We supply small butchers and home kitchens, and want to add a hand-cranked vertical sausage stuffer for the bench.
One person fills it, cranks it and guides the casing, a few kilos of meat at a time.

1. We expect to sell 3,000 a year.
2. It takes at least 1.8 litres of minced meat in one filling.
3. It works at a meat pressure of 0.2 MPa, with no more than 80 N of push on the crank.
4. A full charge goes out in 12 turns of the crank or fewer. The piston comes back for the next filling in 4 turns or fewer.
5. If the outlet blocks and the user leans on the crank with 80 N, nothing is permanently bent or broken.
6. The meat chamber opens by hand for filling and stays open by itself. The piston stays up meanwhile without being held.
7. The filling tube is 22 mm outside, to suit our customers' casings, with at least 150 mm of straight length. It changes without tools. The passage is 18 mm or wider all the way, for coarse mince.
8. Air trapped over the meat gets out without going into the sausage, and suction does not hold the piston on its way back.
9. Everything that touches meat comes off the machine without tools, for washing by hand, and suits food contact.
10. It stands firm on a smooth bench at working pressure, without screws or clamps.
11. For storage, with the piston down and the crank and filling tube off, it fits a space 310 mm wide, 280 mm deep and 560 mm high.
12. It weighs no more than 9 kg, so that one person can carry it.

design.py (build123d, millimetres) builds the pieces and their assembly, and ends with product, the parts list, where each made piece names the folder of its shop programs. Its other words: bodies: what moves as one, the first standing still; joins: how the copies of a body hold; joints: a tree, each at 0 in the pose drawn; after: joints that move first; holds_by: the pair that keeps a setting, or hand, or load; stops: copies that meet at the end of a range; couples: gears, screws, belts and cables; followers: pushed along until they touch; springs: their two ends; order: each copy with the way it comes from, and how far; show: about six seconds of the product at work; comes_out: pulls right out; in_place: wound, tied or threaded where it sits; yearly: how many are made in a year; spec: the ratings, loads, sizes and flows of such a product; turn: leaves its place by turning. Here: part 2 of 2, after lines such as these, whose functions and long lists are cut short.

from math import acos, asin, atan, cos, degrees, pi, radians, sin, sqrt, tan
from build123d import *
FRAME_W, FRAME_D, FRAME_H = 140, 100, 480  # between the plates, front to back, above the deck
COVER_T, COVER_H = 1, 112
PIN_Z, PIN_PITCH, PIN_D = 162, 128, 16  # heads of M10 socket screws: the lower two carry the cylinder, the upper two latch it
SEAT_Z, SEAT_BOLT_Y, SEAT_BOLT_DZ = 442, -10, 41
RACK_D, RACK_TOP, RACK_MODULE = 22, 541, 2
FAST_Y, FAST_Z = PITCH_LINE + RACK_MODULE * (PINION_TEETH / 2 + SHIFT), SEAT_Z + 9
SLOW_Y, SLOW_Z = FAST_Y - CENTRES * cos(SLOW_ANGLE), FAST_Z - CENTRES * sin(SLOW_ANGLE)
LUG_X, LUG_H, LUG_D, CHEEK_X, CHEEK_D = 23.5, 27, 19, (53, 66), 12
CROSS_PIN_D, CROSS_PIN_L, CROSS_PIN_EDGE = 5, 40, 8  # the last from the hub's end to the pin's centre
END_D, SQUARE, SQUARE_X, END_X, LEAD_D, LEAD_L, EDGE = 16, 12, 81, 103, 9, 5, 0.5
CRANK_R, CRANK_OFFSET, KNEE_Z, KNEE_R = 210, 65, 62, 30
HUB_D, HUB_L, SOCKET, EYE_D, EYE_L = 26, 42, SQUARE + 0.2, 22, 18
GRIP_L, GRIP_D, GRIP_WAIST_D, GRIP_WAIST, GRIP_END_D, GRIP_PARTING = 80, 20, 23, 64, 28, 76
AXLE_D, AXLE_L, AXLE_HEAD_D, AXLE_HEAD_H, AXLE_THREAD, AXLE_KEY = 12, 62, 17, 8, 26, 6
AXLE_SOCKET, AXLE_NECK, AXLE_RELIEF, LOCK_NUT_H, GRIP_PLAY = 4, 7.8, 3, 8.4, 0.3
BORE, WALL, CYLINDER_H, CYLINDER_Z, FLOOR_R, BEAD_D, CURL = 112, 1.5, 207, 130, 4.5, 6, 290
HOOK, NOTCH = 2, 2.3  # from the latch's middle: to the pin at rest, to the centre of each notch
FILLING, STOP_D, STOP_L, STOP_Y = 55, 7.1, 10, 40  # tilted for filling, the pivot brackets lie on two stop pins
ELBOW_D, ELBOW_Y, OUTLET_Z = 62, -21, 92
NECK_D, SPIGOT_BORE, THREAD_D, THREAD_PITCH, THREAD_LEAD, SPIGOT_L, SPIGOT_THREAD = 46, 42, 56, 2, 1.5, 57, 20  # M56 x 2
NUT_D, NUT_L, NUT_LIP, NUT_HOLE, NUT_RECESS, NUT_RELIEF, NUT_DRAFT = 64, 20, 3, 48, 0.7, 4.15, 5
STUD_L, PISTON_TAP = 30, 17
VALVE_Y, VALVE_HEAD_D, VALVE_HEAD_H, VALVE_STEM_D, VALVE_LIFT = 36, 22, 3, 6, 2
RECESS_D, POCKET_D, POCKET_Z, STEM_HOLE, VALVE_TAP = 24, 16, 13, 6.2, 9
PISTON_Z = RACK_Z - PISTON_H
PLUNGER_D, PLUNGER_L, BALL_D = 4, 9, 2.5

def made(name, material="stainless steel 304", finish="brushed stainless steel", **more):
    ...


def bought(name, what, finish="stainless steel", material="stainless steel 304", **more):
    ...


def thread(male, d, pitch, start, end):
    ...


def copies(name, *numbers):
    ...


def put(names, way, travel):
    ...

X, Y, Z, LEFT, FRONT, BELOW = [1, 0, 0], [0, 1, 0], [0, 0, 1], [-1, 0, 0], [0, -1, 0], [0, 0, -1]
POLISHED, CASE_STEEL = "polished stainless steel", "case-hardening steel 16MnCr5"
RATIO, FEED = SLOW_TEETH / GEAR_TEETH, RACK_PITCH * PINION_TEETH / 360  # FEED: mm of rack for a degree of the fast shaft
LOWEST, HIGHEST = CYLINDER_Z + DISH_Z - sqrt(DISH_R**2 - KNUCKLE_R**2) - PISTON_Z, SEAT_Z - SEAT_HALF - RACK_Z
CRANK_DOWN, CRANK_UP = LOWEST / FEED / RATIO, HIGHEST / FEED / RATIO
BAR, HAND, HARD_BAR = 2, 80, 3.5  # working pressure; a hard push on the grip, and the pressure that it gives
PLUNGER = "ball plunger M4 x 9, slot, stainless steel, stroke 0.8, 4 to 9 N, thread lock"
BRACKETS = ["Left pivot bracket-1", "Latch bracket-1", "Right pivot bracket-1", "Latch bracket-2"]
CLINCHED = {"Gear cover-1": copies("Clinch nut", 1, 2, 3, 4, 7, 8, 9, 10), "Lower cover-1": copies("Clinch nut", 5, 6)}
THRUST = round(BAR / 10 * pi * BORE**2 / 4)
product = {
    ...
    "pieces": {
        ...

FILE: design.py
        **made("Crank", "aluminium A380", "polished aluminium", **thread(False, 10, 1.5, [CRANK_OFFSET, 0, -CRANK_R], [CRANK_OFFSET - EYE_L, 0, -CRANK_R])),
        **made("Grip", "PP", "black plastic"),
        **made("Grip axle", "stainless steel 303", "stainless steel", **thread(True, 10, 1.5, [0, 0, -AXLE_RELIEF], [0, 0, -AXLE_THREAD])),
        **made("Cylinder", finish=POLISHED), **made("Elbow", finish=POLISHED), **made("Latch bracket", finish=POLISHED),
        **made("Left pivot bracket", finish=POLISHED), **made("Right pivot bracket", finish=POLISHED),

        **made("Spigot", finish=POLISHED, **thread(True, THREAD_D, THREAD_PITCH, [0, 0, SPIGOT_L - SPIGOT_THREAD], [0, 0, SPIGOT_L])),
        **made("Locking nut", finish=POLISHED, **thread(False, THREAD_D, THREAD_PITCH, [0, 0, -NUT_L], [0, 0, -NUT_LIP - NUT_RECESS - NUT_RELIEF])),
        **made("Nozzle cone", finish=POLISHED), **made("Nozzle tube", finish=POLISHED),
        **made("Piston", "aluminium A356", "aluminium"), **made("Gasket", "silicone", "white rubber"),
        **made("Valve pin", finish="stainless steel"), **made("Valve spring", finish="stainless steel"),
        **bought("Frame bolt", "ISO4017 M8x16"), **bought("Base nut", "ISO4032 M8"),
        **bought("Lock washer", "spring lock washer M8, DIN 127 B, A2", grams=1.6),
        **bought("Support pin", "ISO4762 M10x16"), **bought("Pin washer", "ISO7089 M10"), **bought("Dome nut", "DIN1587 M10"),
        **bought("Pin lock washer", "spring lock washer M10, DIN 127 B, A2", grams=2.5),
        **bought("Cover screw", "ISO7045 M4x8"), **bought("Cover washer", "ISO7089 M4"),
        **bought("Clinch nut", "CLINCH M4", material="stainless steel 420"),  # the hardened grade for stainless sheet
        **bought("Valve screw", "ISO7045 M4x8"), **bought("Valve washer", "ISO7089 M4"),
        **bought("Valve lock washer", "spring lock washer M4, DIN 127 B, A2", grams=0.2),
        **bought("Piston stud", f"ROD M10x{STUD_L}"), **bought("Axle nut", "ISO4032 M10"),
        **bought("Cross pin", f"slotted spring pin ISO 8752 5 x {CROSS_PIN_L}, heavy duty, 17.54 kN", "oiled spring steel", "spring steel", grams=3.7),
        **bought("Circlip", "shaft circlip DIN 471 16 x 1, groove 15.2 x 1.1", "oiled spring steel", "spring steel", grams=0.7),
        **bought("Bush", "wrapped composite bush 10 x 12 x 10", "tin-plated steel", "mild steel strip with sintered bronze and PTFE lining", grams=2.6),
        **bought("Disc spring", "disc spring DIN 2093 C, 20 x 10.2 x 0.5, 254 N", "phosphated, dark grey", "spring steel 51CrV4", grams=0.9, flexible=True),
        **bought("Friction washer", "NYLON M16", "white plastic", "PA6"),
        **bought("Ball plunger", PLUNGER, material="stainless steel 303", grams=0.7, **thread(True, PLUNGER_D, 0.7, [0, 0, -PLUNGER_L], [0, 0, 0])),
        **bought("Plunger ball", PLUNGER, material="stainless steel 420", grams=0.064),
        **bought("Stop pin", f"weld pin {STOP_D} x {STOP_L}, ISO 13918 UT, A2", grams=3.2),
        **bought("Foot stud", "weld stud M6 x 10, ISO 13918 PT, A2", grams=2.3, **thread(True, 6, 1, [0, 0, -1], [0, 0, -10])),
        **bought("Foot", "rubber suction foot 60 x 20 with tapped insert M6, 95 N", "black rubber", "rubber NBR", grams=19, **thread(False, 6, 1, [0, 0, -1.5], [0, 0, -12])),
    },
    # The suction feet hold it on a smooth bench against the crank's push. Teeth and journals get food-grade grease.
    # The crank also fits the fast shaft, and crank, piston and nozzle come off by hand: each is listed where it works
    "bodies": {
        "frame": ["Base-1"],
        "crank": ["Slow shaft-1", "Crank-1", "Ball plunger-1", "Plunger ball-1", "Axle nut-1", "Grip axle-1"],
        "grip": ["Grip-1"],
        "fast shaft": ["Fast shaft-1", "Large gear-1", "Cross pin-1", "Circlip-1"],
        "piston": ["Rack-1", "Piston-1", "Piston stud-1", "Gasket-1", "Valve spring-1"],
        "valve": ["Valve pin-1", "Valve washer-1", "Valve lock washer-1", "Valve screw-1"],
        "cylinder": ["Cylinder-1", *BRACKETS, "Elbow-1", "Spigot-1", "Nozzle cone-1", "Nozzle tube-1"],
        "nut": ["Locking nut-1"],
    },
    "joins": [
        *[[name, "Base-1", "weld"] for name in copies("Foot stud", *range(1, 9))],  # stud welds
        ["Stop pin-1", "Left plate-1", "weld"], ["Stop pin-2", "Right plate-1", "weld"],  # stud welds, which leave no mark outside
        *[[name, "Cylinder-1", "weld"] for name in BRACKETS + ["Elbow-1"]],  # TIG
        ["Spigot-1", "Elbow-1", "weld"], ["Nozzle tube-1", "Nozzle cone-1", "weld"],  # TIG, then polished
        ["Cross pin-1", "Large gear-1", "press"], ["Cross pin-1", "Fast shaft-1", "press"],
        ["Bush-1", "Gear seat-1", "press"], ["Circlip-1", "Fast shaft-1", "snap"],
        *[[name, holder, "press"] for holder, names in CLINCHED.items() for name in names],
        ["Piston stud-1", "Piston-1", "glue"],  # screwed in with thread lock; it leaves the rack with the piston for washing
    ],
    "joints": [
        {"name": "crank", "type": "hinge", "on": "frame", "moves": "crank", "at": [CHEEK_X[0], SLOW_Y, SLOW_Z], "axis": X, "range": [CRANK_DOWN, CRANK_UP],
         "holds_by": ["Disc spring-3", "Slow shaft-1"]},
        {"name": "grip", "type": "hinge", "on": "crank", "moves": "grip", "at": [SQUARE_X + CRANK_OFFSET + GRIP_L / 2, SLOW_Y, SLOW_Z - CRANK_R], "axis": X},
        {"name": "fast shaft", "type": "hinge", "on": "frame", "moves": "fast shaft", "at": [CHEEK_X[0], FAST_Y, FAST_Z], "axis": X},
        {"name": "piston", "type": "slide", "on": "frame", "moves": "piston", "at": [0, 0, SEAT_Z], "axis": Z, "range": [LOWEST, HIGHEST]},
        {"name": "valve", "type": "slide", "on": "piston", "moves": "valve", "at": [0, VALVE_Y, PISTON_Z + POCKET_Z], "axis": Z, "range": [0, VALVE_LIFT]},
        # Lifted out of the latch's upper notches, the cylinder tilts back on to the stop pins, and from there lifts off for washing.
        # Upright, the lower notches hold it down against the gasket's drag on the return stroke.
        {"name": "tilt", "type": "turn-slide", "on": "frame", "moves": "cylinder", "at": [0, 0, PIN_Z], "axis": Z, "about": LEFT,
         "range": {"slide": [0, HOOK], "turn": [0, FILLING]},
         "after": {"crank": CRANK_UP}, "holds_by": ["Latch bracket-2", "Support pin-4"]},
        {"name": "nut", "type": "screw", "on": "cylinder", "moves": "nut", "at": [0, ELBOW_Y - SPIGOT_L, OUTLET_Z], "axis": FRONT,
         "pitch": THREAD_PITCH, "range": [0, 360 * 8], "comes_out": True},
    ],
    "couples": [
        {"follows": "fast shaft", "drive": "crank", "ratio": -RATIO, "between": ["Large gear-1", "Slow shaft-1"]},
        {"follows": "piston", "drive": "fast shaft", "ratio": -FEED, "between": ["Rack-1", "Fast shaft-1"]},
    ],
    "stops": [
        {"joint": "piston", "at": LOWEST, "between": ["Piston-1", "Cylinder-1"]},
        {"joint": "piston", "at": HIGHEST, "between": ["Piston-1", "Gear seat-1"]},
        {"joint": "valve", "at": 0, "between": ["Valve washer-1", "Piston-1"]},
        {"joint": "valve", "at": VALVE_LIFT, "between": ["Valve pin-1", "Piston-1"]},
        {"joint": "tilt.turn", "at": FILLING, "between": ["Right pivot bracket-1", "Stop pin-2"]},
        {"joint": "tilt.turn", "at": 0, "between": ["Latch bracket-2", "Support pin-4"]},
        {"joint": "tilt.slide", "at": 0, "between": ["Right pivot bracket-1", "Support pin-2"]},
    ],
    "followers": [{"joint": "tilt.slide", "between": ["Latch bracket-2", "Support pin-4"], "toward": -1}],
    "springs": [{"copy": "Valve spring-1", "from": ["valve", [0, VALVE_Y, PISTON_Z + VALVE_HEAD_H]], "to": ["piston", [0, VALVE_Y, PISTON_Z + POCKET_Z]]}],
    "order": [
        {"group": "piston", "steps": [
            {"put": ["Piston-1"]}, put("Piston stud-1", Z, 20), put("Valve spring-1", BELOW, 15), put("Valve pin-1", BELOW, 20),
            put("Valve washer-1", Z, 5), put("Valve lock washer-1", Z, 5), put("Valve screw-1", Z, 10),
            {"put": ["Gasket-1"], "in_place": "opened"}]},  # stretched over the rim
        {"group": "elbow", "steps": [{"put": ["Elbow-1"]}, put("Spigot-1", FRONT, 20)]},
        {"group": "cylinder", "steps": [
            {"put": ["Cylinder-1"]}, put("@elbow", BELOW, 10),
            put(BRACKETS[:2], LEFT, 40), put(BRACKETS[2:], X, 40)]},
        {"group": "nozzle", "steps": [{"put": ["Nozzle cone-1"]}, put("Nozzle tube-1", FRONT, 10)]},
        {"group": "crank", "steps": [
            {"put": ["Grip axle-1"]}, put("Grip-1", LEFT, 110), put("Axle nut-1", LEFT, 30), put("Crank-1", LEFT, 25)]},
        {"group": "hood", "steps": [{"put": ["Gear cover-1"]}, put(copies("Clinch nut", 9, 10), Z, 5), put("Clinch nut-7", X, 5), put("Clinch nut-8", LEFT, 5),
                                    *[{"put": copies("Clinch nut", *n), "path": [[5 * s, 0, 0], [0, FRAME_D / 4, 0], [0, 0, -COVER_H]]} for n, s in (((1, 3), 1), ((2, 4), -1))]]},
        {"group": "floor", "steps": [{"put": ["Lower cover-1"]}, put("Clinch nut-5", X, 5), put("Clinch nut-6", LEFT, 5)]},
        {"group": "base", "steps": [{"put": ["Base-1"]}, put(copies("Foot stud", *range(1, 9)), BELOW, 10), put(copies("Foot", *range(1, 9)), BELOW, 15)]},
        *[{"group": f"{side} side", "steps": [{"put": [f"{side} plate-1"]}, put(f"Stop pin-{n[0]}", inward, 10), put(copies("Support pin", *n), inward, 20),
                                              *[put(copies(name, *n), outward, 20) for name in ("Pin washer", "Pin lock washer", "Dome nut")]]}
          for side, n, inward, outward in (("Left", (1, 3), X, LEFT), ("Right", (2, 4), LEFT, X))],
        {"group": "seat", "steps": [{"put": ["Gear seat-1"]}, put("Bush-1", X, 60), put("Rack-1", Z, 310)]},
        # The press's nest grips the fast shaft by its crank end, so the pin's force passes through neither bearings nor teeth.
        {"group": "head", "steps": [
            {"put": ["Fast shaft-1"]}, put(["@seat", "Large gear-1"], LEFT, 105), put("Circlip-1", LEFT, 10), put("Cross pin-1", Y, 50)]},
        {"put": ["@head"]}, *[put(name, X, 50) for name in copies("Disc spring", 1, 2, 3)],
        put("Slow shaft-1", X, 60), put("Friction washer-1", X, 40),
        put("@hood", Z, 160), put("@floor", BELOW, 275), put(copies("Cover screw", 9, 10), BELOW, 12),
        put("@piston", BELOW, 20), put("@cylinder", BELOW, 190),  # the cylinder on its piston squares the frame while the bolts are tightened
        put("@Left side", LEFT, 20), put(copies("Lock washer", 5, 6), LEFT, 5), put(copies("Frame bolt", 5, 6), LEFT, 25),
        put("@Right side", X, 40), put(copies("Lock washer", 7, 8), X, 5), put(copies("Frame bolt", 7, 8), X, 25),

        *[put(copies(name, *n), way, 12) for n, way in (((1, 2, 3, 4), LEFT), ((5, 6, 7, 8), X)) for name in ("Cover washer", "Cover screw")],

        put("@base", BELOW, 10), *[{"put": copies("Lock washer", *n), "path": [[0, 0, 1], [40 * s, 0, 0]]} for n, s in (((1, 2), -1), ((3, 4), 1))],
        put(copies("Frame bolt", 1, 2, 3, 4), Z, 25),
        put(copies("Base nut", 1, 2, 3, 4), BELOW, 20),
        put("@nozzle", FRONT, 10), put("Locking nut-1", FRONT, 220),
        put("@crank", X, 30), put(["Ball plunger-1", "Plunger ball-1"], Y, 15),
    ],
    "show": [
        {"move": {"crank": CRANK_UP}, "seconds": 2, "steady": True}, {"move": {"tilt.turn": FILLING}, "seconds": 1}, {"move": {"tilt.turn": 0}, "seconds": 1},
        {"move": {"crank": CRANK_DOWN}, "seconds": 3, "steady": True},
    ],
    "spec": {
        "size": [None, None, RACK_TOP],
        "work": [{"drive": "crank", "by": "arm", "out": "piston", "travel": HIGHEST - LOWEST, "newtons": THRUST}],
        "loads": [{"in": "Cylinder-1", "bar": HARD_BAR}, {"joint": "crank", "newton_metres": HAND * CRANK_R / 1000}],
        "flows": [{"of": "minced meat", "bar": BAR, "bore": 18,  # it runs on past the spigot through the nozzle, 20 clear
                   "in": [0, ELBOW_Y, CYLINDER_Z + 15], "out": [0, ELBOW_Y - SPIGOT_L + 6, OUTLET_Z]}],
    },
}
